**Right-angle speed reducer for mixers and conveyors**

**Who needs it**
- Builders of mixers and conveyors whose driven shaft stands upright and whose motor lies beside it.
- They want one compact unit that sits directly on the machine's shaft.

**What it must do**
- Turn the machine at 115 to 120 rpm from a four-pole motor at 1,750 rpm, in either direction.
- Deliver 400 N m without pause.
- Waste little power: 80% efficiency or better at full load.
- Accept a coupling or a belt. Belt pull is up to 1,300 N, 40 mm from the end of the input shaft.

**What it must fit**
- Machine shaft: 2 7/16 in, 5/8 in square key (ANSI B17.1), passing up through the unit. The machine's own bearings carry its weight.
- Motor side: 1 1/2 in shaft, 3/8 in square key (ANSI B17.1).
- Existing foundation: four 5/8 in bolts on 206 by 337 mm. The machine shaft stands on the long centre line, 37 mm from the middle.

**Limits**
- No more than 430 by 430 mm in plan and 320 mm high, with everything fitted.
- No more than 100 kg with oil, and safe to lift with slings.

**Where it works**
- Dusty plant rooms, -5 to 45 °C, with no water or electric supply for cooling.
- Oil changes no more often than every 4,000 running hours.
- Plant mechanics replace bearings and seals.

**Business**
- 400 a year.
- A middle-priced product: cost matters, but a unit that leaks or wears early costs more.
- The maker is a general machine builder. It has no gear-cutting machines, and this volume won't pay for them.

**Design reasoning**

### What the numbers ask

1,750 rpm over 115 to 120 rpm gives a ratio of 15:1, so the output turns at 116.7 rpm. I rate the unit an eighth above the brief, at 450 N m out and 33.8 N m (6.2 kW) in. That is an efficiency of 450 / (33.8 × 15) = 89%, and the other 700 W becomes heat.

With a wheel pitch radius of 81.8 mm and a worm pitch radius of 19.8 mm at the waist, the mesh forces are:

- worm thrust: 450 / 0.0818 = 5,500 N
- wheel thrust: 33.8 / 0.0198 = 1,700 N
- separating force: 5,500 × tan 23.8° = 2,400 N

Both thrusts reverse with the direction of turning. I allow 1,500 N of belt pull, 38 mm from the shaft's end.

### Getting the torque inside 430 mm

| Choice | Taken | Weighed | Why it loses |
|---|---|---|---|
| Worm form | hourglass, about four teeth in mesh | straight worm, about two in mesh | at 400 N m and equal tooth pressure, centres grow from 101.6 to about 123 mm, the length to about 465 mm and the mass to nearly 150 kg |
| Starts and teeth | 2 and 30 | 1 and 15 | same lead angle, but half the teeth in mesh |
| Case | one piece, four round covers | split at the worm's axis | the joint would lie at oil level and cut both worm bearing bores |
| Cooling | fins, with a fan to come on the input shaft | fan on the worm's blind end | about 60 mm more on 382 mm breaks the 430 mm limit, and it needs a fourth shaft seal |

The worm's pitch line is an arc about the wheel's axis, spanning 24° to each side. Teeth stand 12° apart, so 48° holds about four. In the central plane every flank is a straight line tangent to a base circle of 33 mm radius, which a milling program can follow.

The lead is 34.3 mm on a waist of 39.6 mm, a lead angle of 15.4°. With friction near 0.03 that gives about 89%.

The worm's weakest section is the thread root at the waist, 30.4 mm across. Mesh forces and belt pull together bend it with about 260 N m: 260,000 / 2,760 mm³ = 94 MPa. A notch factor of 3 at the thread root makes that 282 MPa, against about 400 MPa of bending fatigue strength for tempered 42CrMo4.

### Keeping the oil cool enough

The body without fins is a box of 234 × 318 × 219 mm with 0.39 m² of surface. At 400 N m it sheds about 620 W. At 15 W/m²K the oil would stand 106 K above the room, or 151 °C in a 45 °C room. Fins, feet and covers bring the surface to an estimated 0.62 m² and the rise to about 67 K, so the oil runs near 112 °C. At the full 450 N m it would reach about 120 °C, or 125 °C in a room at 50 °C, so the pieces are designed for 125 °C. That rules out mineral oil. I use synthetic ISO 460 oil and fluoro rubber seals.

### The upright column

The hollow shaft is bored for the machine's shaft and carries the wheel on a 110 mm seat. The wheel is shrunk on with 0.10 mm of grip, because bronze outgrows steel as it warms. The loosest pair has 0.082 mm and lets go 0.082 / (110 × 6.5e-6) = 115 K above a 20 °C shop, near 135 °C. A key backs up the grip. Alone it would bear 8,200 N on 7.3 × 35 mm of flank, or 32 MPa.

Oil stands up to the worm's axis, 146 mm above the sole, so it covers the lower output bearing. The upper one sits above the oil. It gets a grease nipple and a sheet pan that turns with the shaft and keeps the grease by the rollers.

### Thrust, end play and centring

Each shaft runs in two taper roller bearings: 30309 on the worm, 32021 on the output. Thrust passes from shoulder or spacer through the bearing into a cover and its six M8 screws. The worm's 5,500 N is about 920 N a screw.

Shims under the four covers set end play, 0.15 mm on the worm and 0.05 mm on the output, both cold. Moving a leaf from one side to the other centres the worm or wheel without changing its play. Leaves of 0.3, 0.15 and 0.05 mm make packs from 0.05 to 1 mm. The O-rings sit on the covers' spigots, so they seal whatever the pack.

### How each piece is made at 400 a year

| Piece | Material | Process | What it asks of the shape |
|---|---|---|---|
| Housing | cast iron | sand cast, stress relieved, machined | 1° draft, fillets, cored oil room, each pair of bores in line |
| Two carriers (identical), two caps | cast iron | sand cast, turned, drilled | cast pry slots, round seats |
| Worm shaft | 42CrMo4 | turned, thread milled on five axes, nitrided, ground | centre holes, necks for cutter run-out |
| Worm wheel | CuSn12 bronze | cast blank, turned, broached, teeth milled on five axes | bore and faces finished first |
| Hollow shaft | 42CrMo4 | turned from tube, ground | through keyway, seal lead-ins |
| Wheel spacer | steel C45 | turned | parallel faces |
| Shims | steel DC01 | laser cut | flat leaves, notched at the pry slots |
| Grease retainer | steel DC01 | spun | rounded corner |

Five-axis milling and polishing replace the gear-cutting machines that we don't have. Bearings, seals, O-rings, screws, wheel key, plugs, nipple and oil gauge are bought.

### Getting an hourglass worm past its wheel

An hourglass worm can't be screwed in endwise, so the case must let the wheel step aside.

1. Lay the key in the hollow shaft. Drop the wheel on at 150 °C, then add spacer, pan and cones. Press the worm's cones on.
2. Lower the output column through the 180 mm upper bore, which the 175 mm wheel clears, and stand it on packing.
3. Push it 14 mm aside. Feed the worm through its 100 mm bore, moving it 17 mm the other way while its leading cone passes the wheel. With the worm on its axis again, slide the wheel back into mesh.
4. Fit worm cups, shims and caps, then the lower and upper carriers with their cups and shims.
5. Read end play and tooth contact, and reshim.
6. Fit seals, set screws, nipple, plugs and gauge. Fill with 3 litres.

In step 3 the leading cone passes the wheel with about 1.6 mm to spare, and the upper cone clears its bore by about 1 mm.

### Check against the brief

| Target | Verdict |
|---|---|
| 115 to 120 rpm, either way | met: 116.7 rpm |
| 400 N m without pause | wheel key met: 32 MPa against about 140 MPa proof strength of the bronze. Tooth stress is still to be worked out and wear tested; the heat calls for the fan below |
| 80% efficiency | about 89% estimated; to be tested |
| 1,300 N belt pull | met for the shaft as drawn, 282 of about 400 MPa at 1,500 N; bearing life to be confirmed |
| Shafts, keys, foundation bolts | met: 61.92 mm bore with 15.875 mm keyway, 38.1 mm input with 9.525 mm keyseat, four 17.5 mm holes on 206 × 337 mm, centred 37 mm from the bore |
| 430 × 430 × 320 mm | met as drawn: 384 × 382 × 289 mm with gauge, screws and shafts; the guard and fan still to come must stay within the limits |
| 100 kg, slings | about 83 kg plus 3 kg of oil, estimated; to be weighed with guard and fan on. Safe lifting isn't shown: the two lugs are flat underneath and must get an eye or lip to hold a sling, and the guard must leave them free |
| -5 to 45 °C, dust, no supplies | oil near 112 °C in the hottest room; to be tested by a heat run, and starting in stiff oil at -5 °C by a cold one. The shaft seals have a single lip, so their life in dust is to be tested too; if it falls short, they need a dust lip |
| 4,000 hours between oil changes | missed in the hottest rooms, expected in mild ones (5,000 hours). Before release a fan on the input shaft must cool the oil further. Only 4 mm of plain shaft lie between the open cap's screws and the keyseat, so the shaft must grow for it, and the plan has 48 mm left for that and the guard together. The fan's size and air flow are still to be worked out, and worm stress and bearing life anew for the longer shaft |
| Replaceable by mechanics | met: bolted covers with pry slots, though the lower seal and bearing can be reached only with the unit off its foundation, and drawing the worm needs that and every cover but the blind cap off |
| Middle price | not costed: castings, bought parts and five-axis hours at 400 a year are to be priced before release |

Weak spots that stay open:

- At this lead angle the load can drive the unit backward, so a machine that must hold needs a brake. Buyers are still to be asked whether theirs must.
- The wheel's grip has only some 20 K in hand at 400 N m in the hottest room. The fan must widen that.
- The lower output seal always stands under oil. Unless a hot leak test clears it, the lower carrier needs room for a second seal.
- Five-axis milling is slow beside a gear generator.

The gravest: the case gets too hot to touch, and as drawn nothing keeps hands off it. Before release a guard that lets air through must cover both case and fan, and since even that slows the air, the heat run must be made with guard and fan on. The guard's openings and fixing are still to be worked out, and how mechanics reach plugs, nipple and foundation bolts past it. The model has neither guard nor fan yet.

design.py (build123d, millimetres) builds the pieces and their assembly, and ends with product, the parts list, where each made piece names the folder of its shop programs. Its other words: bodies: what moves as one, the first standing still; joins: how the copies of a body hold; joints: a tree, each at 0 in the pose drawn; couples: gears, screws, belts and cables; order: each copy with the way it comes from, and how far; show: about six seconds of the product at work; stands: false if it is held, hung or bolted down; mounted: what a wall, door or bench holds; yearly: how many are made in a year; spec: the ratings, loads, sizes and flows of such a product; aside: pushed off its place meanwhile; fills: oil, gas, sand, potting or vacuum in a vessel, not drawn; tolerances: datums, sizes and fits that matter, by piece.

FILE: design.py
"""Double-enveloping worm reducer, 15:1, with an upright hollow output shaft."""
from math import acos, atan2, cos, degrees, hypot, radians, sin, sqrt, tan

from build123d import *


CENTRES = 101.6
AXIS_Z = 146  # worm axis and the wheel's central plane, above the sole

# Gear set
STARTS, TEETH = 2, 30
RATIO = TEETH / STARTS
PITCH_R, BASE_R = 81.8, 33  # of the wheel; the worm's flanks are tangent to the base circle
ADDENDUM, DEDENDUM, BACKLASH = 3.7, 4.6, 0.5
THREAD_SHARE = 0.45  # of the circular pitch
WRAP, SWEEP = 24, 28  # degrees of wheel to each side: the thread's span, and the longer one that the tooth gaps are cut for
END_RELIEF = 0.15  # each flank is eased toward the ends of the thread, so that teeth enter on a wedge of oil
WORM_D, WORM_HALF, NECK_D = 58, 31, 42
WHEEL_D, WHEEL_FACE, THROAT_R, HUB_D, HUB_HALF = 175, 28, 24, 146, 35
KEY_B, KEY_H, KEY_L, KEY_T1, KEY_T2 = 28, 16, 63, 10, 6.4  # DIN 6885 A, for a seat of 95 to 110

# Taper roller bearings, ISO 355: bore, outside, width, cone width, cup width, roller, cup angle
WORM_BEARING = (45, 100, 27.25, 25, 22, 13, 13)  # 30309
WHEEL_BEARING = (105, 160, 35, 35, 26, 13, 16.5)  # 32021 X
INPUT_SEAL, OUTPUT_SEAL = (42, 68, 10), (100, 125, 12)  # shaft, bore, width; seats to ISO 6194
SEAL_STOP = 4  # the shoulder that each seal is pressed against
WORM_CONE_GRIP, WHEEL_CONE_GRIP, CUP_GRIP, SPIGOT_PLAY = 0.025, 0.035, 0.07, 0.06  # on the diameter
WHEEL_GRIP = 0.1  # the mean of H6/t5: the bronze outgrows the steel, and still grips at 130 C
WORM_END_PLAY, WHEEL_END_PLAY = 0.15, 0.05  # cold, set by the shims; warm, both pairs run near zero play

# Housing: parted at x = 0, where its sizes hold, and drawn along x
DRAFT, WALL = 1, 12
BODY_X, BODY_Y, MID_Y = 117, 159, 37  # half width, half length, middle of the length
SHOULDER_Z, DECK_Z, STEP_Y = 225, 234, 32
SKIRT_Z, BELLY_Z, ROOF_Z = 15, 58, 217
ARCH_Y = (-37, 158)  # between the legs
BAY_X, BAY_Y, BAY_R = 77, 135, 28  # corner bays over the foundation bolts
FOOT_X, FOOT_Y, FOOT_W, FOOT_H = 126, 188, 62, 24
FOOT_HOLES, FOOT_HOLE_D, FOOT_SINK_D = (206, 337), 17.5, 21  # for 5/8 in or M16 bolts
FIN_Z, FIN_PITCH, FIN_T = 212, 22, 8  # side and end fins, from the top one down
END_FINS, END_FIN_Y = 5, 176
SIDE_FINS, LONG_FINS, SIDE_FIN_X, SIDE_FIN_END, SIDE_FIN_SKEW, SIDE_FIN_CLIP = 9, 6, 127, 31, 4, 35
TOP_FINS, TOP_FIN_Y, TOP_FIN_PITCH, TOP_FIN_Z, TOP_FIN_X = 3, 147, 19, 256, 103
LUG_T, LUG_LOW, LUG_TOP, LUG_TIPS = 21, 204, 238, {-1: (192, 224), 1: (188, 235)}  # front and rear: reach, height
CARRIER_SEAT, CAP_SEAT = 100, 129  # from the middle of the mesh
CARRIER_BORE, CUP_BOSS_X, CUP_BOSS_D = 180, 96, 116
WELL_D = 230  # round the lower carrier
FILL_AT, DRAIN_AT, GAUGE_AT = (90, CENTRES, 235), (126, 4, 83), (0, -142, 124)
PLUG_THREAD, GAUGE_THREAD, NIPPLE_THREAD = (26.44, 1.814, 24.2), (13.16, 1.337, 11.5), (8, 1, 7)  # ISO 7-1 Rp3/4 and Rp1/4, M8x1: major, pitch, drill
PAD_D, PAD_SPOT_D = 40, 30
PLUG_IN, NIPPLE_IN, NIPPLE_DEPTH, CARRIER_PLUG_L = 12, 5.5, 15, 8
# Oil ports: mouth, way out, thread, depth drilled, depth tapped
PORTS = [(FILL_AT, (0, 0, 1), PLUG_THREAD, 26, 22), (DRAIN_AT, (1, 0, 0), PLUG_THREAD, 28, 25), (GAUGE_AT, (0, -1, 0), GAUGE_THREAD, 36, 18)]

# Carriers and caps: z = 0 is the flange's seat
FLANGE = 12.5
PRY_D, PRY_IN, PRY_H, CARRIER_PRY_TURN = 26, 8, 5, -15  # two pry slots are cast under each flange
CAP_PRY_TURN = 40
LEAVES = THICK_LEAF, MEDIUM_LEAF, THIN_LEAF = 0.3, 0.15, 0.05  # a mean shim pack; the fitter picks leaves for 0.05 to 1
SHIM = round(sum(LEAVES), 2)
SCREWS, SCREW_D = 6, 8
SCREW_L, CLEAR_D, TAP_DRILL, TAP_DEPTH, DRILL_DEPTH = 25, 9, 6.8, 15, 19
CARRIER_D, CARRIER_PCD, CROWN_H, CROWN_D, CROWN_FOOT_D = 225, 200, 19.5, 143, 160
CARRIER_SPIGOT, CUP_FLOOR, GREASE_ROOM_D, GREASE_ROOM_Z = 46.5, 8.5, 150, 4.5
NIPPLE_AT, NIPPLE_LEAN, NIPPLE_SPOT_D = (0, -74, 14), 30, 16
CAP_D, CAP_PCD, RECESS_D, RECESS_Z, RING_D, RING_DEPTH = 162, 138, 102, 8, 84, 1
CAP_SPIGOT, CAP_ROOM_D, CAP_ROOM_Z = 10, 86, -5
CARRIER_FLANGE = (CARRIER_D, CARRIER_BORE, CARRIER_PCD, CARRIER_PRY_TURN)
CAP_FLANGE = (CAP_D, WORM_BEARING[1], CAP_PCD, CAP_PRY_TURN)
SHIM_UNDER, SHIM_OVER = 1, 3  # on the diameter: under the rim, over the spigot
CORD, GLAND_DEPTH, GLAND_W, GLAND_Z, LEAD_IN = 3, 2.4, 4, -5.5, 2  # an O-ring seals each spigot, whatever the shims

# Shafts: z = 0 is the middle of the mesh
INPUT_D, INPUT_END, INPUT_SHOULDER = 38.1, 235, 141
INPUT_KEY, KEYSEAT_FLOOR, KEYSEAT_L, KEYSEAT_TURN = 9.525, 13.68, 84, -10  # ANSI B17.1, 3/8 in square key
CENTRE_D, CENTRE_PILOT, CENTRE_DEPTH = 9, 4, 9  # DIN 332 A
BORE_D, BORE_KEY, BORE_KEY_TOP, HOLLOW_HALF = 61.92, 15.875, 37.98, 143  # slides on a 2 7/16 in shaft; ANSI B17.1, 5/8 in square key
WHEEL_SEAT_D, COLLAR_D, RELIEF_D, RELIEF_HALF = 110, 122, 62.5, 70
UPPER_LEAD = (2, 2)  # off the diameter, length; the seal goes over it on a fitting sleeve
LOWER_LEAD = (5.5, 6)  # ISO 6194
SET_D, SET_L, SET_Z, SET_TOP, SET_SINK_D = 6, 10, 136, 48.2, 7
RETAINER_D, RETAINER_BORE, RETAINER_T, RETAINER_H, RETAINER_R = 158.5, 105.3, 1, 9, 2
WORM_CUP = CAP_SEAT + SHIM - CAP_SPIGOT
WORM_CONE, WORM_TAIL = WORM_CUP - WORM_BEARING[2] - WORM_END_PLAY / 2, 0.5 - WORM_CUP
WHEEL_CUP = CARRIER_SEAT + SHIM - CUP_FLOOR
WHEEL_CONE = WHEEL_CUP - WHEEL_BEARING[2] - WHEEL_END_PLAY / 2
SPACER_L, SPACER_BORE = WHEEL_CONE - RETAINER_T - HUB_HALF, WHEEL_BEARING[0] + 0.2

ON_END = (Align.CENTER, Align.CENTER, Align.MIN)
NIPPLE_PLANE = Plane(NIPPLE_AT, x_dir=(1, 0, 0), z_dir=(0, -sin(radians(NIPPLE_LEAN)), cos(radians(NIPPLE_LEAN))))
KEY_PLANE = Plane((KEY_T1 - WHEEL_SEAT_D / 2, 0, 0), x_dir=(0, 0, 1), z_dir=(-1, 0, 0))


def polar(r, angle):
    return r * cos(radians(angle)), r * sin(radians(angle))


def turned(outline):
    """A solid of revolution about z from (diameter, z) corners; a third number rounds the corner."""
    with BuildPart() as solid:
        with BuildSketch(Plane.XZ) as section:
            Polygon(*[(d / 2, z) for d, z, *_ in outline], align=None)
            for d, z, radius in [corner for corner in outline if len(corner) == 3]:
                fillet(section.vertices().sort_by_distance((d / 2, z))[0], radius)
        revolve(axis=Axis.Z)
    return solid.part


def carrier_seat(side, lift=0.0):
    return Plane((0, 0, AXIS_Z + side * (CARRIER_SEAT + lift)), x_dir=(1, 0, 0), z_dir=(0, 0, side))


def cap_seat(side, lift=0.0):
    return Plane((side * (CAP_SEAT + lift), CENTRES, AXIS_Z), x_dir=(0, 1, 0), z_dir=(side, 0, 0))


def bays(grow=0.0):
    """Plan of the two corner bays of one half."""
    x, y, far = BAY_X - grow, BAY_Y - grow, 100
    with BuildSketch() as plan:
        Polygon((x, y), (x + far, y - far * tan(radians(DRAFT))), (x + far, y + far), (x, y + far), align=None)
        fillet(plan.vertices().sort_by_distance((x, y))[0], BAY_R + grow)
        mirror(about=Plane.XZ)
    return Pos(0, MID_Y) * plan.sketch


def half_body():
    """Walls, legs and end fins; the shoulder falls away from the neck, the deck covers the worm."""
    front, back, neck, fin_top = MID_Y - BODY_Y, MID_Y + BODY_Y, CARRIER_D / 2, FIN_Z + 8
    with BuildPart() as body:
        with BuildSketch(Plane.YZ) as side:
            Polygon((front, SKIRT_Z), (ARCH_Y[0], SKIRT_Z), (ARCH_Y[0], BELLY_Z), (ARCH_Y[1], BELLY_Z), (ARCH_Y[1], SKIRT_Z),
                    (back, SKIRT_Z), (back, DECK_Z), (front, DECK_Z), align=None)
            fillet(side.vertices().filter_by_position(Axis.X, front + 1, back - 1), 10)
            fillet(side.vertices().group_by(Axis.Y)[-1], 13)
            with Locations(*[(MID_Y, FIN_Z - k * FIN_PITCH) for k in range(END_FINS)]):
                RectangleRounded(2 * END_FIN_Y, FIN_T, 3.5)
            fillet([v for v in side.vertices() if abs(abs(v.X - MID_Y) - BODY_Y) < 0.01 and BELLY_Z < v.Y < fin_top], 3)
        extrude(amount=BODY_X, taper=DRAFT)
        with BuildSketch(Plane.XZ) as shoulder:
            Polygon((neck - 2, DECK_Z + 10), (neck + 1, SHOULDER_Z), (neck + 45, fin_top), (2 * BODY_Y, fin_top), (2 * BODY_Y, DECK_Z + 10), align=None)
            fillet(shoulder.vertices().sort_by(Axis.X)[1], 10)
        revolve(axis=Axis.Z, mode=Mode.SUBTRACT)
        with BuildSketch(Plane.XZ):  # rounds the shoulder into the side wall
            with BuildLine():
                arc = RadiusArc((BODY_X - 14, DECK_Z + 1), (BODY_X + 0.5, FIN_Z + 4), 24)
                Polyline(arc @ 1, (BODY_X + 0.5, DECK_Z + 1), arc @ 0)
            make_face()
        extrude(amount=2 * BODY_Y, both=True, mode=Mode.SUBTRACT)
        with BuildPart() as deck:
            with BuildSketch(Plane.YZ) as top:
                Polygon((STEP_Y, FIN_Z - 20), (back - 1, FIN_Z - 20), (back - 1, DECK_Z), (STEP_Y, DECK_Z), align=None)
                fillet(top.vertices().sort_by_distance((back, DECK_Z))[0], 14)
                fillet(top.vertices().sort_by_distance((STEP_Y, DECK_Z))[0], 6)
            extrude(amount=BODY_X, taper=DRAFT)
            fillet(deck.faces().sort_by(Axis.X)[-1].edges().sort_by(Axis.Z)[-1], 3)
    return body.part


def side_fins():
    """Tapered fins that stand further out toward the worm and stop short of its boss and of the drain."""
    root, tip, near = BODY_X + 0.5, SIDE_FIN_X + 10, MID_Y - BAY_Y
    levels = [FIN_Z - k * FIN_PITCH for k in range(SIDE_FINS)]
    with BuildPart() as fins:
        with BuildSketch(Plane.XZ.offset(-near)) as comb:
            teeth = [(x, z + dz) for z in levels for x, dz in ((root, FIN_T / 2), (tip, FIN_T / 4), (tip, -FIN_T / 4), (root, -FIN_T / 2))]
            Polygon((BODY_X - WALL, levels[-1] - 6), *teeth[-2:0:-1], (BODY_X - WALL, FIN_Z + 6), align=None)
            fillet(comb.vertices().group_by(Axis.X)[1], 4)
        extrude(amount=SIDE_FIN_END - near, dir=(0, 1, 0))
        split(bisect_by=Plane((SIDE_FIN_X, near, 0), z_dir=(*polar(-1, -SIDE_FIN_SKEW), 0)))
        fillet([e for e in fins.edges() if e.center().X > SIDE_FIN_X and e.length > FIN_PITCH], 1.5)
        split(bisect_by=Plane((SIDE_FIN_X, SIDE_FIN_END, 0), z_dir=(*polar(-1, SIDE_FIN_CLIP), 0)))
        with BuildSketch(Plane.YZ.offset(BODY_X + 25)) as relief:
            with Locations((CENTRES, AXIS_Z)):
                Circle(CAP_D / 2 + 6)
            with Locations((ARCH_Y[0] - 3, levels[LONG_FINS] + FIN_PITCH / 2)):
                RectangleRounded(BODY_Y, AXIS_Z, 5, align=(Align.MIN, Align.MAX))
        extrude(amount=-40, taper=DRAFT, mode=Mode.SUBTRACT)
    return fins.part


def top_fins():
    with BuildPart() as fins:
        with BuildSketch(Plane.YZ) as comb:
            rows = [TOP_FIN_Y + (k - 1) * TOP_FIN_PITCH for k in range(TOP_FINS)]
            teeth = [(y + dy, z) for y in rows for dy, z in ((-5.5, DECK_Z - 0.5), (-3.8, TOP_FIN_Z), (3.8, TOP_FIN_Z), (5.5, DECK_Z - 0.5))]
            first, last = rows[0] - 12, rows[-1] + 12
            Polygon((first, SHOULDER_Z), (last, SHOULDER_Z), (last, DECK_Z - 0.5), *teeth[::-1], (first, DECK_Z - 0.5), align=None)
            fillet(comb.vertices().filter_by_position(Axis.X, first + 1, last - 1), 3)
        extrude(amount=BODY_X - 3, taper=DRAFT)
        split(bisect_by=Plane((TOP_FIN_X, 0, TOP_FIN_Z - 2), z_dir=(-2, 0, -1)))
    return fins.part


def feet():
    with BuildPart() as rails:
        with BuildSketch(Plane.YZ):
            with Locations(*[(MID_Y + side * (FOOT_Y - FOOT_W / 2), FOOT_H) for side in (-1, 1)]):
                Rectangle(FOOT_W, FOOT_H + 5, align=(Align.CENTER, Align.MAX))
        extrude(amount=FOOT_X, taper=DRAFT)
        corners = rails.edges().group_by(Axis.X)[-1].filter_by_position(Axis.Z, 0, FOOT_H - 5).sort_by(Axis.Y)
        fillet(corners[::3], 14)
        fillet(corners[1:3], 5)
        fillet([e for e in rails.edges() if e.center().Z > FOOT_H - 5 and e.center().X > 1], 3)
    return rails.part


def lugs():
    with BuildPart() as pair:
        for side, (reach, high) in LUG_TIPS.items():
            with BuildSketch(Plane.YZ.shift_origin((0, MID_Y, 0))) as lug:
                corners = [(BODY_Y - WALL, LUG_LOW), (reach, LUG_LOW), (reach, high), (BODY_Y + 10, LUG_TOP), (BODY_Y - 29, LUG_TOP), (BODY_Y - 29, SHOULDER_Z)]
                Polygon(*[(side * y, z) for y, z in corners[::side]], align=None)
                fillet(lug.vertices().sort_by_distance((side * BODY_Y, LUG_TOP))[0], 30)
                fillet([v for v in lug.vertices() if abs(v.X) > reach - 0.01], 3)
            extrude(amount=LUG_T / 2, taper=2 * DRAFT)
        fillet(pair.edges().group_by(Axis.X)[-1], 1.5)
    return pair.part


def half_outside():
    with BuildPart() as half:
        add([half_body(), side_fins(), top_fins()])
        with BuildSketch():
            add(bays())
        extrude(amount=TOP_FIN_Z + 1, mode=Mode.SUBTRACT)
        for grow, z in ((-1, SHOULDER_Z - 7), (12, SHOULDER_Z + 2)):  # eases the shoulder into the front bay
            with BuildSketch(Plane.XY.offset(z)):
                add(bays(grow).faces().sort_by(Axis.Y)[0])
        loft(mode=Mode.SUBTRACT)
        add(feet())
        fillet([e for e in half.edges(Select.NEW) if abs(e.center().Y - MID_Y) > BAY_Y - 1 and e.center().X > 1], 4)
        add(lugs())
    return half.part


def housing_blank(stock=0.0):
    """The outside as the pattern forms it, with stock on the faces that are machined."""
    with BuildPart() as blank:
        add(half_outside())
        wall = BODY_X - CAP_SEAT - 0.3
        with Locations(cap_seat(1)):  # the worm's boss blends into the wall
            add(turned([(0, -CAP_SEAT / 2), (CAP_D + 9, -CAP_SEAT / 2), (CAP_D + 7, wall), (CAP_D + 0.6, wall, 3), (CAP_D, stock), (0, stock)]))
        mirror(about=Plane.YZ)
        neck = [(0, CARRIER_SEAT + 3 * stock), (CARRIER_D, CARRIER_SEAT + stock)]
        add(turned([(d, AXIS_Z - z) for d, z in neck] + [(d, AXIS_Z + z) for d, z in neck[::-1]]))
        with BuildPart():  # pad of the filler
            with BuildSketch(Plane.XY.offset(SHOULDER_Z)):
                with Locations(FILL_AT[:2]):
                    Circle(PAD_D / 2)
                    Trapezoid(PAD_D + 3, FILL_AT[0], 90 - DRAFT, rotation=-90, align=(Align.CENTER, Align.MAX))
            extrude(amount=2 * WALL)
            split(bisect_by=Plane(Vector(FILL_AT) + (0, 0, 1), z_dir=(-tan(radians(DRAFT)), 0, -1)))
        with BuildSketch(Plane((BODY_X - 1, *DRAIN_AT[1:]), z_dir=(1, 0, 0))):
            Circle(PAD_D / 2 + 1)
        extrude(amount=DRAIN_AT[0] - BODY_X + 1, taper=5)
        with Locations(Plane(GAUGE_AT, z_dir=(0, 1, 0))):
            Cylinder(14, 2 * WALL, align=ON_END)
    return blank.part


def oil_room():
    """The cored hollow, with a boss round each worm bearing"""
    with BuildPart() as room:
        with BuildSketch(Plane.XY.offset(BELLY_Z + WALL)) as plan:
            with Locations((0, MID_Y)):
                Rectangle(2 * (BODY_X - WALL), 2 * (BAY_Y - WALL))
                Rectangle(2 * (BAY_X - WALL), 2 * (BODY_Y - WALL))
            chamfer([v for v in plan.vertices() if abs(v.X) < BAY_X and abs(v.Y - MID_Y) < BAY_Y], 14)
            fillet(plan.vertices(), 6)
        extrude(amount=ROOF_Z)
        split(bisect_by=Plane((0, MID_Y, ROOF_Z)).rotated((2, 0, 0)), keep=Keep.BOTTOM)  # the roof rises under the deck
        fillet(room.faces().sort_by(Axis.Z)[0].edges() + room.faces().sort_by(Axis.Z)[-1].edges(), 5)
        with Locations(*[cap_seat(side, CUP_BOSS_X - CAP_SEAT) for side in (-1, 1)]):
            Cone(CUP_BOSS_D / 2, CUP_BOSS_D / 2 + 20, 20, align=ON_END, mode=Mode.SUBTRACT)
    return room.part


def drilled(d, depth, thread=None, thread_depth=0.0):
    """What a drill, and the tap after it, take out below z = 0."""
    tapped = [(d, -thread_depth), (thread, -thread_depth), (thread, 0)] if thread else [(d, 0)]
    return turned([(0, 0), (0, -depth - 0.3 * d), (d, -depth), *tapped])


def make_housing():
    with BuildPart() as housing:
        add(housing_blank())
        split(bisect_by=Plane.XY)
        add(oil_room(), mode=Mode.SUBTRACT)
        Cylinder(WELL_D / 2, AXIS_Z - CARRIER_SEAT, align=ON_END, mode=Mode.SUBTRACT)
        Cylinder(CARRIER_BORE / 2, TOP_FIN_Z, align=ON_END, mode=Mode.SUBTRACT)
        with Locations(cap_seat(1)):
            Hole(WORM_BEARING[1] / 2)
        for seat, bore, circle in ((carrier_seat, CARRIER_BORE, CARRIER_PCD), (cap_seat, WORM_BEARING[1], CAP_PCD)):
            with Locations(seat(1), seat(-1)):
                add(turned([(0, 0), (0, -LEAD_IN), (bore, -LEAD_IN), (bore + LEAD_IN, 0)]), mode=Mode.SUBTRACT)
                with PolarLocations(circle / 2, SCREWS):
                    add(drilled(TAP_DRILL, DRILL_DEPTH, SCREW_D, TAP_DEPTH), mode=Mode.SUBTRACT)
        for at, out, thread, depth, tapped in PORTS:
            with Locations(Plane(at, z_dir=out)):
                add(drilled(thread[2], depth, thread[0], tapped), mode=Mode.SUBTRACT)
        with Locations(FILL_AT):
            Cylinder(PAD_SPOT_D / 2, WALL, align=ON_END, mode=Mode.SUBTRACT)
        with Locations((0, MID_Y, FOOT_H - 1.5)), GridLocations(*FOOT_HOLES, 2, 2):
            CounterSinkHole(FOOT_HOLE_D / 2, FOOT_SINK_D / 2, FOOT_H, 90)
    return housing.part


def pry_places(rim, turn):
    return PolarLocations(rim / 2 - PRY_IN + PRY_D / 2, 2, turn)


def pry_slot():
    """The drafted sand that forms one slot."""
    return turned([(0, -PRY_H), (PRY_D + 2, -PRY_H), (PRY_D - 2, PRY_H, 2), (0, PRY_H)])


def cover(outline, rim, bore, circle, pry_turn):
    """A turned flange with its screw holes and pry slots, and an O-ring's groove round the spigot."""
    with BuildPart() as flange:
        add(turned(sum(outline, [])))
        with pry_places(rim, pry_turn):
            add(pry_slot(), mode=Mode.SUBTRACT)
        with BuildSketch(Plane.XY.offset(GLAND_Z)):
            Circle(bore / 2)
            Circle(bore / 2 - GLAND_DEPTH, mode=Mode.SUBTRACT)
        extrude(amount=GLAND_W / 2, both=True, mode=Mode.SUBTRACT)
        with PolarLocations(circle / 2, SCREWS):
            Hole(CLEAR_D / 2)
    return flange.part


def carrier_outline():
    """Outside from the crown down to the spigot's end, then inside back up."""
    spigot, cup, seal, end = CARRIER_BORE - SPIGOT_PLAY, WHEEL_BEARING[1] - CUP_GRIP, OUTPUT_SEAL[1], -CARRIER_SPIGOT
    stop, floor = seal - 2 * SEAL_STOP, CROWN_H - OUTPUT_SEAL[2]
    crown = [(CROWN_D, CROWN_H), (CROWN_FOOT_D, FLANGE), (CARRIER_D - 2, FLANGE), (CARRIER_D, FLANGE - 1)]
    seat = [(CARRIER_D, 0), (spigot, 0), (spigot, end + 2), (spigot - 2, end)]
    inside = [(cup + 2, end), (cup, end + 2), (cup, -CUP_FLOOR), (GREASE_ROOM_D, -CUP_FLOOR), (GREASE_ROOM_D, GREASE_ROOM_Z), (stop, GREASE_ROOM_Z)]
    return crown, seat, inside, [(stop, floor), (seal, floor), (seal, CROWN_H - 1.5), (seal + 1, CROWN_H)]


def make_carrier():
    """Above, its port takes the grease nipple; below, the port drains the bearing's pocket."""
    with BuildPart() as carrier:
        add(cover(carrier_outline(), *CARRIER_FLANGE))
        with Locations(NIPPLE_PLANE):
            Cylinder(NIPPLE_SPOT_D / 2, FLANGE, align=ON_END, mode=Mode.SUBTRACT)
            Hole(NIPPLE_THREAD[0] / 2, NIPPLE_DEPTH)
    return carrier.part


def cap_outline(blind):
    """Rim, seat and spigot, the room behind the bearing, and the recess in the outer face."""
    spigot, seal, end = WORM_BEARING[1] - SPIGOT_PLAY, INPUT_SEAL[1], -CAP_SPIGOT
    rim = [(CAP_D - 1, FLANGE), (CAP_D, FLANGE - 0.5)]
    seat = [(CAP_D, 0), (spigot, 0), (spigot, end + 1), (spigot - 2, end)]
    if blind:
        return rim, seat, [(CAP_ROOM_D, end), (CAP_ROOM_D - 2, -3), (CAP_ROOM_D - 8, 0), (0, 0)], [(0, FLANGE)]
    stop, floor = seal - 2 * SEAL_STOP, RECESS_Z - INPUT_SEAL[2]
    room = [(CAP_ROOM_D, end), (CAP_ROOM_D, CAP_ROOM_Z), (stop, CAP_ROOM_Z)]
    recess = [(RECESS_D, RECESS_Z), (RECESS_D, FLANGE - 0.5), (RECESS_D + 1, FLANGE)]
    return rim, seat, room, [(stop, floor), (seal, floor), (seal, RECESS_Z - 1.5), (seal + 1, RECESS_Z), *recess]


def make_blind_cap():
    return cover(cap_outline(True), *CAP_FLANGE)


def make_open_cap():
    with BuildPart() as cap:
        add(cover(cap_outline(False), *CAP_FLANGE))
        add(turned([(RING_D - 2 * RING_DEPTH, RECESS_Z), (RING_D, RECESS_Z - RING_DEPTH), (RING_D + 2 * RING_DEPTH, RECESS_Z)]), mode=Mode.SUBTRACT)
    return cap.part


def shim(thickness, rim, bore, circle, pry_turn):
    """One leaf, cut away where the pry bars bear."""
    with BuildPart() as leaf:
        with BuildSketch():
            Circle((rim - SHIM_UNDER) / 2)
            Circle((bore + SHIM_OVER) / 2, mode=Mode.SUBTRACT)
            with PolarLocations(circle / 2, SCREWS):
                Circle(CLEAR_D / 2, mode=Mode.SUBTRACT)
            with pry_places(rim, pry_turn):
                Circle(PRY_D / 2, mode=Mode.SUBTRACT)
        extrude(amount=thickness)
    return leaf.part


def make_carrier_shim(thickness=THICK_LEAF):
    return shim(thickness, *CARRIER_FLANGE)


def make_cap_shim(thickness=THICK_LEAF):
    return shim(thickness, *CAP_FLANGE)


def half_thread(r):
    """Half the thickness of the worm's thread, in degrees about the wheel's axis, at r from that axis."""
    return THREAD_SHARE * 180 / TEETH + degrees(acos(BASE_R / r) - acos(BASE_R / PITCH_R))


def worm_groove():
    """A straight-sided tooth that swings about the wheel's axis while the worm turns; right hand."""
    root, crest, rails = PITCH_R + DEDENDUM, PITCH_R - DEDENDUM, []
    for r, side in ((root, -1), (root, 1), (crest, 1), (crest, -1)):
        points = []
        for swing in range(-WRAP - 8, WRAP + 9):
            flank = swing + side * (180 / TEETH - half_thread(r))
            relief = END_RELIEF * max(0, 3 * abs(flank) / WRAP - 2) ** 2
            reach, z = polar(r, flank + side * degrees(relief / r))
            points.append((*polar(CENTRES - reach, RATIO * (swing - 180 / TEETH) - KEYSEAT_TURN), z))
        rails.append(Edge.make_spline(points, parameters=list(range(len(points)))))
    flanks = [Face.make_surface_from_curves(rails[k - 1], rails[k]) for k in range(4)]
    ends = [Face(Wire.make_polygon([rail @ end for rail in rails])) for end in (0, 1)]
    return Solid(Shell(flanks + ends)).fix()


def worm_shank(stock=0.0):
    """From the end of the thread to the outer end of a bearing seat."""
    seat = WORM_BEARING[0] + WORM_CONE_GRIP + 2 * stock
    return [(WORM_D, WORM_HALF), (NECK_D, WORM_HALF + 12), (NECK_D, WORM_CONE - 24), (WORM_D, WORM_CONE - 8),
            (WORM_D, WORM_CONE), (seat, WORM_CONE), (seat, WORM_CUP - 1.5), (seat - 2, WORM_CUP - 0.5)]


def worm_nose(stock=0.0):
    """Seal track and input end."""
    track, end = INPUT_SEAL[0] + 2 * stock, INPUT_D + 2 * stock
    return [(track, WORM_CUP - 0.5), (track, INPUT_SHOULDER - 3), (end, INPUT_SHOULDER), (end, INPUT_END - 1.5), (end - 3, INPUT_END)]


def centre_hole():
    cone = (CENTRE_D - CENTRE_PILOT) / 2 / tan(radians(30))
    return turned([(0, 0), (0, -CENTRE_DEPTH - 0.3 * CENTRE_PILOT), (CENTRE_PILOT, -CENTRE_DEPTH), (CENTRE_PILOT, -cone), (CENTRE_D, 0)])


def make_worm_shaft():
    shank = worm_shank()
    with BuildPart() as worm:
        with BuildSketch(Plane.XZ):
            Polygon((0, WORM_TAIL), *[(d / 2, -z) for d, z in shank[::-1]], *[(d / 2, z) for d, z in shank + worm_nose()], (0, INPUT_END), align=None)
            with Locations((CENTRES, 0)):
                Circle(PITCH_R - ADDENDUM, mode=Mode.SUBTRACT)
        revolve(axis=Axis.Z)
        with PolarLocations(0, STARTS):
            add(worm_groove(), mode=Mode.SUBTRACT)
        with BuildSketch(Plane.YZ.offset(KEYSEAT_FLOOR)):
            with Locations((0, INPUT_END)):
                SlotOverall(2 * KEYSEAT_L, INPUT_KEY, rotation=90)
        extrude(amount=INPUT_KEY, mode=Mode.SUBTRACT)
        with Locations(Pos(0, 0, INPUT_END), Pos(0, 0, WORM_TAIL) * Rot(180, 0, 0)):
            add(centre_hole(), mode=Mode.SUBTRACT)
    return worm.part


def gap_edge(r, z):
    """How far the worm's thread sweeps a tooth gap open, in degrees, at radius r and height z of the wheel."""
    swept = []
    for swing in range(-SWEEP, SWEEP + 1, 2):
        reach, along = polar(r, swing)
        across = CENTRES - hypot(CENTRES - reach, z)
        swept.append(swing - degrees(atan2(along, across)) + degrees(atan2(z, CENTRES - reach)) / RATIO + half_thread(hypot(along, across)))
    return max(swept) + degrees(BACKLASH / 2 / r)


def wheel_gap():
    """Two halves, which meet in the straight flank lines of the central plane."""
    reach, along = polar(PITCH_R - DEDENDUM, WRAP)
    with BuildPart() as gap:
        for z in (0, 1, 2, 4, 7, 11, 15):
            root, tip = hypot(CENTRES - sqrt((CENTRES - reach) ** 2 - z ** 2), along), WHEEL_D / 2 + 1
            with BuildSketch(Plane.XY.offset(z)):
                with BuildLine():
                    radii = [root + (tip - root) * k / 4 for k in range(5)]
                    a, b = [Spline(*[polar(r, side * gap_edge(r, side * z)) for r in radii]) for side in (-1, 1)]
                    Line(a @ 0, b @ 0)
                    Line(a @ 1, b @ 1)
                make_face()
        add(loft().rotate(Axis.X, 180))
    return gap.part


def wheel_side():
    """One side of the blank, from the hub's outer edge out to the tips."""
    return [(HUB_D - 2, HUB_HALF), (HUB_D, HUB_HALF - 1), (HUB_D, WHEEL_FACE / 2 + 3), (HUB_D + 6, WHEEL_FACE / 2),
            (WHEEL_D - 10, WHEEL_FACE / 2), (WHEEL_D, WHEEL_FACE / 2 - 3)]


def make_worm_wheel():
    side = [(WHEEL_SEAT_D, HUB_HALF - 1.5), (WHEEL_SEAT_D + 3, HUB_HALF)] + wheel_side()
    with BuildPart() as wheel:
        with BuildSketch(Plane.XZ):
            Polygon(*[(d / 2, -z) for d, z in side], *[(d / 2, z) for d, z in side[::-1]], align=None)
            with Locations((PITCH_R + ADDENDUM + THROAT_R, 0)):
                Circle(THROAT_R, mode=Mode.SUBTRACT)
        revolve(axis=Axis.Z)
        with PolarLocations(0, TEETH):
            add(wheel_gap(), mode=Mode.SUBTRACT)
        Box(WHEEL_SEAT_D / 2 + KEY_T2, KEY_B, 2 * HUB_HALF, align=(Align.MIN, Align.CENTER, Align.CENTER), mode=Mode.SUBTRACT)
    return wheel.part


def hollow_end(lead, stock):
    """From an end of the hollow shaft, over the seal track, to the start of the bearing seat."""
    track, seat = OUTPUT_SEAL[0] + 2 * stock, WHEEL_BEARING[0] + WHEEL_CONE_GRIP + 2 * stock
    return [(track - lead[0], HOLLOW_HALF), (track, HOLLOW_HALF - lead[1]), (track, WHEEL_CUP + 5), (seat, WHEEL_CUP + 1)]


def hollow_outline(stock=0.0):
    """The upper and the lower end, each up to the collar."""
    end, seat = hollow_end(UPPER_LEAD, stock), WHEEL_SEAT_D + WHEEL_GRIP + 2 * stock
    upper = end + [(end[-1][0], HUB_HALF - 1), (seat - 2, HUB_HALF - 1), (seat, HUB_HALF - 3), (seat, -HUB_HALF), (COLLAR_D, -HUB_HALF)]
    return upper, [(d, -z) for d, z in hollow_end(LOWER_LEAD, stock)] + [(end[-1][0], -WHEEL_CONE), (COLLAR_D, -WHEEL_CONE)]


def hollow_bore(stock=0.0):
    """From a mouth, along the land that carries the driven shaft, into the relieved middle."""
    land = BORE_D - 2 * stock
    return [(BORE_D + 2, HOLLOW_HALF), (land, HOLLOW_HALF - 1 - stock), (land, RELIEF_HALF + 3), (RELIEF_D, RELIEF_HALF)]


def set_screw_places(radius=SET_TOP):
    """Over the keyway and square to it, backed off until the driven shaft is in."""
    return [Plane((*polar(radius, turn), SET_Z), z_dir=(*polar(1, turn), 0)).location for turn in (0, -90)]


def make_hollow_shaft():
    upper, lower = hollow_outline()
    bore = hollow_bore()
    with BuildPart() as shaft:
        add(turned(lower + upper[::-1] + bore + [(d, -z) for d, z in bore[::-1]]))
        Box(BORE_KEY_TOP, BORE_KEY, 2 * HOLLOW_HALF, align=(Align.MIN, Align.CENTER, Align.CENTER), mode=Mode.SUBTRACT)
        with BuildSketch(KEY_PLANE):
            SlotOverall(KEY_L, KEY_B)
        extrude(amount=KEY_H, mode=Mode.SUBTRACT)
        with Locations(*set_screw_places(OUTPUT_SEAL[0] / 2)):
            CounterSinkHole(SET_D / 2, SET_SINK_D / 2, SET_TOP / 2, 90)
    return shaft.part


def make_wheel_spacer():
    with BuildPart() as spacer:
        Cylinder(COLLAR_D / 2, SPACER_L, align=ON_END)
        Hole(SPACER_BORE / 2)
        chamfer(spacer.edges().filter_by(GeomType.CIRCLE), 0.5)
    return spacer.part


def make_grease_retainer():
    """A pan that the upper bearing's rollers dip into; its rim runs close under the cup"""
    inside = RETAINER_D - 2 * RETAINER_T
    return turned([(RETAINER_BORE, 0), (RETAINER_D, 0, RETAINER_R + RETAINER_T), (RETAINER_D, RETAINER_H),
                   (inside, RETAINER_H), (inside, RETAINER_T, RETAINER_R), (RETAINER_BORE, RETAINER_T)])


def make_cup(bore, outside, width, cone_w, cup_w, roller, angle):
    """Outer ring of a taper roller bearing, its back on z = 0."""
    race = [((bore + outside) / 2 + roller + 0.08 + 2 * (z - width / 2) * tan(radians(angle)), z) for z in (cup_w, 0)]
    return turned([(outside - 3, 0), (outside, 1.5), (outside, cup_w), *race])


def make_cone(bore, outside, width, cone_w, cup_w, roller, angle):
    """Inner ring with its caged rollers as one band"""
    pitch, front = (bore + outside) / 2, width - cone_w
    band = [(pitch + roller + 2 * (z - width / 2) * tan(radians(angle)), z) for z in (front + 3, width - 6)]
    return turned([(bore, front), (pitch - roller, front), (pitch - roller, front + 3), *band, (pitch, width - 6), (pitch, width), (bore + 4, width), (bore, width - 2)])


def make_lip_seal(shaft, bore, width):
    """The air side lies on z = 0, the sprung lip below it."""
    mid = shaft + 0.4 * (bore - shaft)
    return turned([(bore, 0), (mid, 0), (mid, -1.5), (shaft + 2, -1.5), (shaft + 2, -3), (shaft, 3 - width), (shaft + 4, 1 - width),
                   (shaft + 7, 1 - width), (shaft + 6, -3.5), (bore - 4, -3.5), (bore - 4, -width), (bore - 1, -width), (bore, 1 - width)])


def make_o_ring(bore):
    """As it is before the bore squeezes it."""
    with BuildPart() as o_ring:
        Torus((round(bore - 2 * GLAND_DEPTH) + CORD) / 2, CORD / 2)
    return o_ring.part


def make_hex_screw():
    with BuildPart() as screw:
        with BuildSketch():
            RegularPolygon(6.5, 6, major_radius=False)
        extrude(amount=5.3)
        add(turned([(0, 0), (13, 0), (15.2, 0.8), (15.2, 4.5), (12.8, 5.3), (0, 5.3)]), mode=Mode.INTERSECT)
        add(turned([(0, -SCREW_L), (SCREW_D - 1.2, -SCREW_L), (SCREW_D, 0.6 - SCREW_L), (SCREW_D, 0), (0, 0)]))
    return screw.part


def make_set_screw():
    with BuildPart() as screw:
        add(turned([(0, -SET_L), (SET_D - 2, -SET_L), (SET_D, 1 - SET_L), (SET_D, 0), (0, 0)]))
        with BuildSketch():
            RegularPolygon(SET_D / 4, 6, major_radius=False)
        extrude(amount=-3.5, mode=Mode.SUBTRACT)
    return screw.part


def make_wheel_key():
    with BuildPart() as key:
        with BuildSketch():
            SlotOverall(KEY_L, KEY_B)
        extrude(amount=KEY_H)
        chamfer(key.edges().group_by(Axis.Z)[0] + key.edges().group_by(Axis.Z)[-1], 0.5)
    return key.part


def make_pipe_plug(vented=False):
    d = PLUG_THREAD[0]
    with BuildPart() as plug:
        with BuildSketch():
            RectangleRounded(16, 16, 2)
        extrude(amount=17)
        fillet(plug.edges().group_by(Axis.Z)[-1], 1)
        add(turned([(0, -PLUG_IN), (d - 2, -PLUG_IN), (d, 1 - PLUG_IN), (d, 3), (d - 4, 5), (0, 5)]))
        if vented:  # a sintered filter lies in the dimple
            with Locations((0, 0, 17)):
                CounterSinkHole(1, 4, counter_sink_angle=120)
    return plug.part


def make_carrier_plug():  # DIN 906
    d = NIPPLE_THREAD[0]
    with BuildPart() as plug:
        Cylinder(d / 2, CARRIER_PLUG_L, align=(Align.CENTER, Align.CENTER, Align.MAX))
        chamfer(plug.edges().filter_by(GeomType.CIRCLE), 0.6)
        with BuildSketch():
            RegularPolygon(d / 4, 6, major_radius=False)
        extrude(amount=-CARRIER_PLUG_L / 2, mode=Mode.SUBTRACT)
    return plug.part


def make_oil_gauge():
    """Square elbow with a capped stand pipe, which rises along y."""
    with BuildPart() as gauge:
        Box(16, 16, 17, align=ON_END)
        chamfer(gauge.edges(), 1)
        Cylinder(GAUGE_THREAD[0] / 2, PLUG_IN, align=(Align.CENTER, Align.CENTER, Align.MAX))
        rise = Plane((0, 8, 9), z_dir=(0, 1, 0))
        with Locations(rise):
            Cylinder(5, 22, align=ON_END)
            Cylinder(2, 36, align=ON_END)
        with BuildSketch(rise.offset(22)):
            RegularPolygon(6.5, 6, major_radius=False)
        extrude(amount=8)
        Hole(3.5, PLUG_IN + 1)
        with Locations(rise.offset(6)):
            Hole(3, 15)
    return gauge.part


def make_grease_nipple():
    d = NIPPLE_THREAD[0]
    with BuildPart() as nipple:
        add(turned([(0, -NIPPLE_IN), (d, -NIPPLE_IN), (d, 9), (6.5, 12), (4.9, 14), (4.9, 16), (6.5, 17), (6.5, 18.5), (3.2, 21), (0, 21)]))
        with BuildSketch():
            RegularPolygon(5.5, 6, major_radius=False)
        extrude(amount=5)
        Hole(1.25, 18)
    return nipple.part

if __name__ == "__main__":
    worm_at = Plane((0, CENTRES, AXIS_Z), x_dir=(0, *polar(1, 180 + KEYSEAT_TURN)), z_dir=(1, 0, 0)).location
    wheel_at = Location((0, 0, AXIS_Z), (0, 0, 90))
    carriers = [carrier_seat(side, SHIM).location for side in (1, -1)]
    caps = [cap_seat(side, SHIM).location for side in (1, -1)]
    screw, set_screw, output_seal = make_hex_screw(), make_set_screw(), make_lip_seal(*OUTPUT_SEAL)
    worm_cup, worm_cone = make_cup(*WORM_BEARING), make_cone(*WORM_BEARING)
    wheel_cup, wheel_cone = make_cup(*WHEEL_BEARING), make_cone(*WHEEL_BEARING)
    assembly = Compound(children=[
        Location() * make_housing(),  # Housing-1
        carriers[0] * make_carrier(),  # Upper carrier-1
        carriers[1] * make_carrier(),  # Lower carrier-1
        caps[0] * make_open_cap(),  # Open cap-1
        caps[1] * make_blind_cap(),  # Blind cap-1
        *[at * Pos(0, 0, -SHIM) * make_carrier_shim() for at in carriers],  # Carrier shim
        *[at * Pos(0, 0, THICK_LEAF - SHIM) * make_carrier_shim(THIN_LEAF) for at in carriers],  # Thin carrier shim
        *[at * Pos(0, 0, -MEDIUM_LEAF) * make_carrier_shim(MEDIUM_LEAF) for at in carriers],  # Medium carrier shim
        *[at * Pos(0, 0, -SHIM) * make_cap_shim() for at in caps],  # Cap shim
        *[at * Pos(0, 0, THICK_LEAF - SHIM) * make_cap_shim(THIN_LEAF) for at in caps],  # Thin cap shim
        *[at * Pos(0, 0, -MEDIUM_LEAF) * make_cap_shim(MEDIUM_LEAF) for at in caps],  # Medium cap shim
        *[at * Pos(0, 0, GLAND_Z) * make_o_ring(CARRIER_BORE) for at in carriers],  # Carrier O-ring
        *[at * Pos(0, 0, GLAND_Z) * make_o_ring(WORM_BEARING[1]) for at in caps],  # Cap O-ring
        worm_at * make_worm_shaft(),  # Worm shaft-1
        wheel_at * Rot(0, 0, 180) * make_worm_wheel(),  # Worm wheel-1
        wheel_at * make_hollow_shaft(),  # Hollow shaft-1
        wheel_at * KEY_PLANE.location * make_wheel_key(),  # Wheel key-1
        wheel_at * Pos(0, 0, HUB_HALF) * make_wheel_spacer(),  # Wheel spacer-1
        wheel_at * Pos(0, 0, HUB_HALF + SPACER_L) * make_grease_retainer(),  # Grease retainer-1
        *[at * Location((0, 0, -CAP_SPIGOT), (180, 0, 0)) * worm_cup for at in caps],  # Worm bearing cup
        *[at * Location((0, 0, -CAP_SPIGOT - WORM_END_PLAY / 2), (180, 0, 0)) * worm_cone for at in caps],  # Worm bearing cone
        *[at * Location((0, 0, -CUP_FLOOR), (180, 0, 0)) * wheel_cup for at in carriers],  # Output bearing cup
        *[at * Location((0, 0, -CUP_FLOOR), (180, 0, 0)) * wheel_cone for at in carriers],  # Output bearing cone
        caps[0] * Pos(0, 0, RECESS_Z) * make_lip_seal(*INPUT_SEAL),  # Input seal-1
        *[at * Pos(0, 0, CROWN_H) * output_seal for at in carriers],  # Output seal
        *[at * hole * Pos(0, 0, FLANGE) * screw for at in carriers for hole in PolarLocations(CARRIER_PCD / 2, SCREWS)],  # Carrier screw
        *[at * hole * Pos(0, 0, FLANGE) * screw for at in caps for hole in PolarLocations(CAP_PCD / 2, SCREWS)],  # Cap screw
        *[wheel_at * at * set_screw for at in set_screw_places()],  # Set screw
        carriers[0] * NIPPLE_PLANE.location * make_grease_nipple(),  # Grease nipple-1
        carriers[1] * NIPPLE_PLANE.location * make_carrier_plug(),  # Carrier plug-1
        Location(FILL_AT, (0, 0, 45)) * make_pipe_plug(vented=True),  # Vent plug-1
        Location(DRAIN_AT, (0, 90, 0)) * make_pipe_plug(),  # Drain plug-1
        Location(GAUGE_AT, (90, 0, 0)) * make_oil_gauge(),  # Oil gauge-1
    ])

BLUE = "#4688b0 paint"  # the top coat goes on the assembled unit, over the screw heads
OUTPUT_NM, INPUT_NM = 450, 33.8
GENERAL, PLACE = "ISO 2768-mK", 0.05


def made(name, material, finish, folder=None):
    return {name: {"folder": folder or name.lower().replace(" ", "_"), "material": material, "finish": finish}}


def fitting(name, material, finish, grams, thread, length):  # its thread tapers, and is made tight with sealant
    return {"bought": name, "material": material, "finish": finish, "grams": grams,
            "threads": [{"male": True, "d": thread[0], "pitch": thread[1], "from": [0, 0, 0], "to": [0, 0, -length]}]}


def ring(number, sizes, grams):
    return {"bought": "taper roller bearing {}, {} x {} x {}".format(number, *sizes), "material": "bearing steel 100Cr6", "finish": "ground steel", "grams": grams}


def seal(sizes, grams):  # a steel case and a garter spring go with the rubber
    return {"bought": "rotary shaft seal {} x {} x {}, type B, fkm".format(*sizes), "material": "rubber FKM",
            "finish": "bright steel", "inside": "black rubber", "grams": grams}


def cord(bore):
    return {"bought": f"ORING {round(bore - 2 * GLAND_DEPTH)}x{CORD}", "material": "rubber FKM"}


def copies(name, first, last):
    return [f"{name}-{k}" for k in range(first, last + 1)]


def fits(seats, faces):
    """Seats: diameter, z and ISO band on the size as drawn. Faces: diameter and z of a datum, and of a face whose error the shims take up."""
    datum, face = [[0, d / 2, z] for d, z in faces]
    return {"general": GENERAL, "datums": [datum] + [[0, d / 2, z] for d, z, _ in seats[:1]],
            "features": [{"at": [0, 0, z], "d": d, "size": band} for d, z, band in seats] + [{"at": face, "place": PLACE}]}


def spigot_lands(bore, band):
    return [(bore - SPIGOT_PLAY, GLAND_Z + side * CORD, band) for side in (-1, 1)]


def put(way, travel, *names):
    return {"put": list(names), "from": way, "travel": travel}


def shim_pack(way, travel, name):
    """The thin leaf lies between the stouter ones."""
    return [put(way, travel, f"{leaf}{name}".capitalize()) for leaf in ("", "thin ", "medium ")]


UP, DOWN, RIGHT, LEFT, FRONT, BACK = [0, 0, 1], [0, 0, -1], [1, 0, 0], [-1, 0, 0], [0, -1, 0], [0, 1, 0]
OUTPUT = ["Hollow shaft-1", "Worm wheel-1", "Wheel key-1", "Wheel spacer-1", "Grease retainer-1", *copies("Output bearing cone", 1, 2)]
product = {
    "name": "Right-angle double-enveloping worm gear reducer, 15:1",
    "yearly": 400,
    "pieces": {
        **made("Housing", "cast iron", BLUE),
        **made("Upper carrier", "cast iron", BLUE, "carrier"),
        **made("Lower carrier", "cast iron", BLUE, "carrier"),
        **made("Open cap", "cast iron", BLUE),
        **made("Blind cap", "cast iron", BLUE),
        **made("Carrier shim", "steel DC01", "steel"),
        **made("Medium carrier shim", "steel DC01", "steel"),
        **made("Thin carrier shim", "steel DC01", "steel"),
        **made("Cap shim", "steel DC01", "steel"),
        **made("Medium cap shim", "steel DC01", "steel"),
        **made("Thin cap shim", "steel DC01", "steel"),
        # With no generator or hob for hourglass gears, thread and teeth are milled on five axes and polished
        **made("Worm shaft", "alloy steel 42CrMo4", "ground steel"),
        **made("Worm wheel", "bronze CuSn12", "bronze"),
        **made("Hollow shaft", "alloy steel 42CrMo4", "ground steel"),
        **made("Wheel spacer", "steel C45", "steel"),
        **made("Grease retainer", "steel DC01", "steel"),
        "Wheel key": {"bought": f"parallel key DIN6885 A {KEY_B} x {KEY_H} x {KEY_L}, steel C45", "material": "steel C45", "finish": "bright steel", "grams": 200},
        "Worm bearing cup": ring("30309", WORM_BEARING, 330),
        "Worm bearing cone": ring("30309", WORM_BEARING, 640),
        "Output bearing cup": ring("32021", WHEEL_BEARING, 750),
        "Output bearing cone": ring("32021", WHEEL_BEARING, 1650),
        "Input seal": seal(INPUT_SEAL, 50),
        "Output seal": seal(OUTPUT_SEAL, 140),
        "Carrier O-ring": cord(CARRIER_BORE),
        "Cap O-ring": cord(WORM_BEARING[1]),
        "Carrier screw": {"bought": f"ISO4017 M{SCREW_D}x{SCREW_L}, thread lock", "finish": BLUE},
        "Cap screw": {"bought": f"ISO4017 M{SCREW_D}x{SCREW_L}, thread lock", "finish": BLUE},
        "Set screw": {"bought": f"ISO4026 M{SET_D}x{SET_L}, thread lock", "finish": "blackened steel"},
        "Grease nipple": fitting("grease nipple M8x1, DIN 71412 head, straight, long", "zinc steel", "zinc steel", 9, NIPPLE_THREAD, NIPPLE_IN),
        "Carrier plug": fitting("taper screw plug DIN906 M8x1, steel, hexagon socket 4", "mild steel S235", "blackened steel", 2.5, NIPPLE_THREAD, CARRIER_PLUG_L),
        "Vent plug": fitting("square-head breather plug R3/4", "mild steel S235", "zinc steel", 90, PLUG_THREAD, PLUG_IN),
        "Drain plug": fitting("square-head pipe plug R3/4", "mild steel S235", BLUE, 90, PLUG_THREAD, PLUG_IN),
        "Oil gauge": fitting("elbow oil level gauge R1/4", "brass CW617N", "brass", 60, GAUGE_THREAD, PLUG_IN),
    },
    "bodies": {
        "housing": ["Housing-1"],
        "worm": ["Worm shaft-1", *copies("Worm bearing cone", 1, 2)],
        "wheel": OUTPUT + copies("Set screw", 1, 2),
    },
    "joins": [
        ["Worm wheel-1", "Hollow shaft-1", "press"],
        *[[cone, "Worm shaft-1", "press"] for cone in copies("Worm bearing cone", 1, 2)],
        *[[cone, "Hollow shaft-1", "press"] for cone in copies("Output bearing cone", 1, 2)],
        ["Output bearing cup-1", "Upper carrier-1", "press"],
        ["Output bearing cup-2", "Lower carrier-1", "press"],
        ["Input seal-1", "Open cap-1", "press"],
        ["Output seal-1", "Upper carrier-1", "press"],
        ["Output seal-2", "Lower carrier-1", "press"],
    ],
    "joints": [
        {"name": "input", "type": "hinge", "on": "housing", "moves": "worm", "at": [0, CENTRES, AXIS_Z], "axis": RIGHT},
        {"name": "output", "type": "hinge", "on": "housing", "moves": "wheel", "at": [0, 0, AXIS_Z], "axis": UP},
    ],
    "couples": [{"follows": "output", "drive": "input", "ratio": 1 / RATIO, "between": ["Worm wheel-1", "Worm shaft-1"], "starts": STARTS}],  # does not lock itself
    "order": [
        {"put": ["Housing-1"]},
        {"group": "output", "steps": [
            {"put": ["Hollow shaft-1"]},
            put(FRONT, 20, "Wheel key-1"),
            put(UP, 190, "Worm wheel-1"),  # warmed to 150 C, it drops over seat and key with 0.14 of play, and shrinks on
            put(UP, 120, "Wheel spacer-1"),
            put(UP, 100, "Grease retainer-1"),
            put(UP, 100, "Output bearing cone-1"),
            put(DOWN, 100, "Output bearing cone-2")]},
        {"group": "input", "steps": [{"put": ["Worm shaft-1"]}, put(RIGHT, 160, "Worm bearing cone-1"), put(LEFT, 40, "Worm bearing cone-2")]},
        {"group": "upper", "steps": [{"put": ["Upper carrier-1"]}, put(DOWN, 50, "Output bearing cup-1"), put(DOWN, 50, "Carrier O-ring-1")]},
        {"group": "lower", "steps": [{"put": ["Lower carrier-1"]}, put(UP, 50, "Output bearing cup-2"), put(UP, 50, "Carrier O-ring-2")]},
        {"group": "open", "steps": [{"put": ["Open cap-1"]}, put(LEFT, 20, "Cap O-ring-1")]},
        {"group": "blind", "steps": [{"put": ["Blind cap-1"]}, put(RIGHT, 20, "Cap O-ring-2")]},
        put(UP, 270, "@output"),  # stands on a packing until the lower carrier is on
        # With the wheel pushed aside, the worm's leading cone passes round it, in or out; then the wheel slides back into mesh
        {"put": ["@input"], "path": [[38, 0, 0], [25, 17, 0], [77, 0, 0], [30, -17, 0], [110, 0, 0]], "aside": {name: [0, -14, 0] for name in OUTPUT}},
        put(RIGHT, 160, "Worm bearing cup-1"), put(LEFT, 60, "Worm bearing cup-2"),
        # Caps and carriers go on first with trial shims, to read end play and tooth contact
        *shim_pack(RIGHT, 120, "Cap shim-1"), put(RIGHT, 130, "@open"), put(RIGHT, 40, *copies("Cap screw", 1, 6)),
        *shim_pack(LEFT, 30, "Cap shim-2"), put(LEFT, 30, "@blind"), put(LEFT, 40, *copies("Cap screw", 7, 12)),
        *shim_pack(DOWN, 60, "Carrier shim-2"), put(DOWN, 110, "@lower"), put(DOWN, 70, *copies("Carrier screw", 7, 12)),
        *shim_pack(UP, 60, "Carrier shim-1"), put(UP, 110, "@upper"), put(UP, 40, *copies("Carrier screw", 1, 6)),
        put(RIGHT, 120, "Input seal-1"), put(UP, 50, "Output seal-1"), put(DOWN, 50, "Output seal-2"),
        put(BACK, 20, "Set screw-1"), put(RIGHT, 20, "Set screw-2"),
        put(list(NIPPLE_PLANE.z_dir), 20, "Grease nipple-1"), put(list(-NIPPLE_PLANE.z_dir), 20, "Carrier plug-1"),
        put(RIGHT, 30, "Drain plug-1"), put(FRONT, 30, "Oil gauge-1"), put(UP, 30, "Vent plug-1"),
    ],
    "tolerances": {
        "Housing": {"general": GENERAL, "features": [feature for side in (1, -1) for feature in (
            {"at": [0, 0, AXIS_Z + side * WHEEL_CUP], "d": CARRIER_BORE, "size": "H7"},
            {"at": [side * WORM_CUP, CENTRES, AXIS_Z], "d": WORM_BEARING[1], "size": "H7", "position": PLACE},
            {"at": [0, CARRIER_PCD / 2, AXIS_Z + side * CARRIER_SEAT], "place": PLACE},
            {"at": [side * CAP_SEAT, CENTRES, AXIS_Z + CAP_PCD / 2], "place": PLACE})]},
        **{name: fits([*spigot_lands(CARRIER_BORE, "h6"), (WHEEL_BEARING[1] - CUP_GRIP, -CARRIER_SPIGOT / 2, "H6"), (OUTPUT_SEAL[1], FLANGE, "H8")],
                      [(CARRIER_PCD, 0), (GREASE_ROOM_D + 4, -CUP_FLOOR)]) for name in ("Upper carrier", "Lower carrier")},
        **{name: fits(spigot_lands(WORM_BEARING[1], "h7") + bores, [(CAP_PCD, 0), (CAP_ROOM_D + 4, -CAP_SPIGOT)])
           for name, bores in (("Open cap", [(INPUT_SEAL[1], 0, "H8")]), ("Blind cap", []))},
        "Worm shaft": fits([*[(WORM_BEARING[0] + WORM_CONE_GRIP, side * (WORM_CONE + 10), "h5") for side in (1, -1)],
                            (INPUT_SEAL[0], CAP_SEAT, "h11"), (INPUT_D, INPUT_END - 10, "h7")], [(WORM_D - 4, side * WORM_CONE) for side in (1, -1)]),
        "Worm wheel": fits([(WHEEL_SEAT_D, 0, "JS6")], [(COLLAR_D, side * HUB_HALF) for side in (1, -1)]),
        "Wheel spacer": fits([], [(COLLAR_D - 4, z) for z in (0, SPACER_L)]),
        "Hollow shaft": fits([(WHEEL_SEAT_D + WHEEL_GRIP, 0, "js5")] + [(d, side * z, band) for side in (1, -1) for d, z, band in (
            (WHEEL_BEARING[0] + WHEEL_CONE_GRIP, WHEEL_CONE + 10, "h5"), (OUTPUT_SEAL[0], CARRIER_SEAT + FLANGE, "h11"), (BORE_D, CARRIER_SEAT, "H8"))],
            [(COLLAR_D - 4, -HUB_HALF), (COLLAR_D - 4, -WHEEL_CONE)]),
    },
    "show": [{"move": {"input": 180 * RATIO}, "seconds": 6, "steady": True}],
    # At full load the sump runs about 73 K above the room, hence the synthetic oil and the fluoro rubber
    "fills": [{"in": "Housing-1", "of": "synthetic oil", "litres": 3}],  # ISO 460, up to the worm's axis; the upper bearing has synthetic grease
    "stands": False, "mounted": ["Housing-1"],  # bolted down to work; idle, it stands on its feet
    "spec": {
        "watts": 6200, "rpm": 1750, "celsius": [-10, 50],
        "mates": [["Worm shaft-1", "keyed shaft 1 1/2 in"], ["Hollow shaft-1", "keyed hub 2 7/16 in"]],
        "work": [{"drive": "input", "by": "motor", "out": "output", "travel": 360 / RATIO, "newtons": 1000 * OUTPUT_NM, "rated": 1000 * INPUT_NM}],
        "loads": [{"joint": "input", "newton_metres": INPUT_NM}, {"joint": "output", "newton_metres": OUTPUT_NM},
                  {"on": "Worm shaft-1", "newtons": 1500, "way": DOWN, "at": [INPUT_END - INPUT_D, CENTRES, AXIS_Z]}],
    },
}
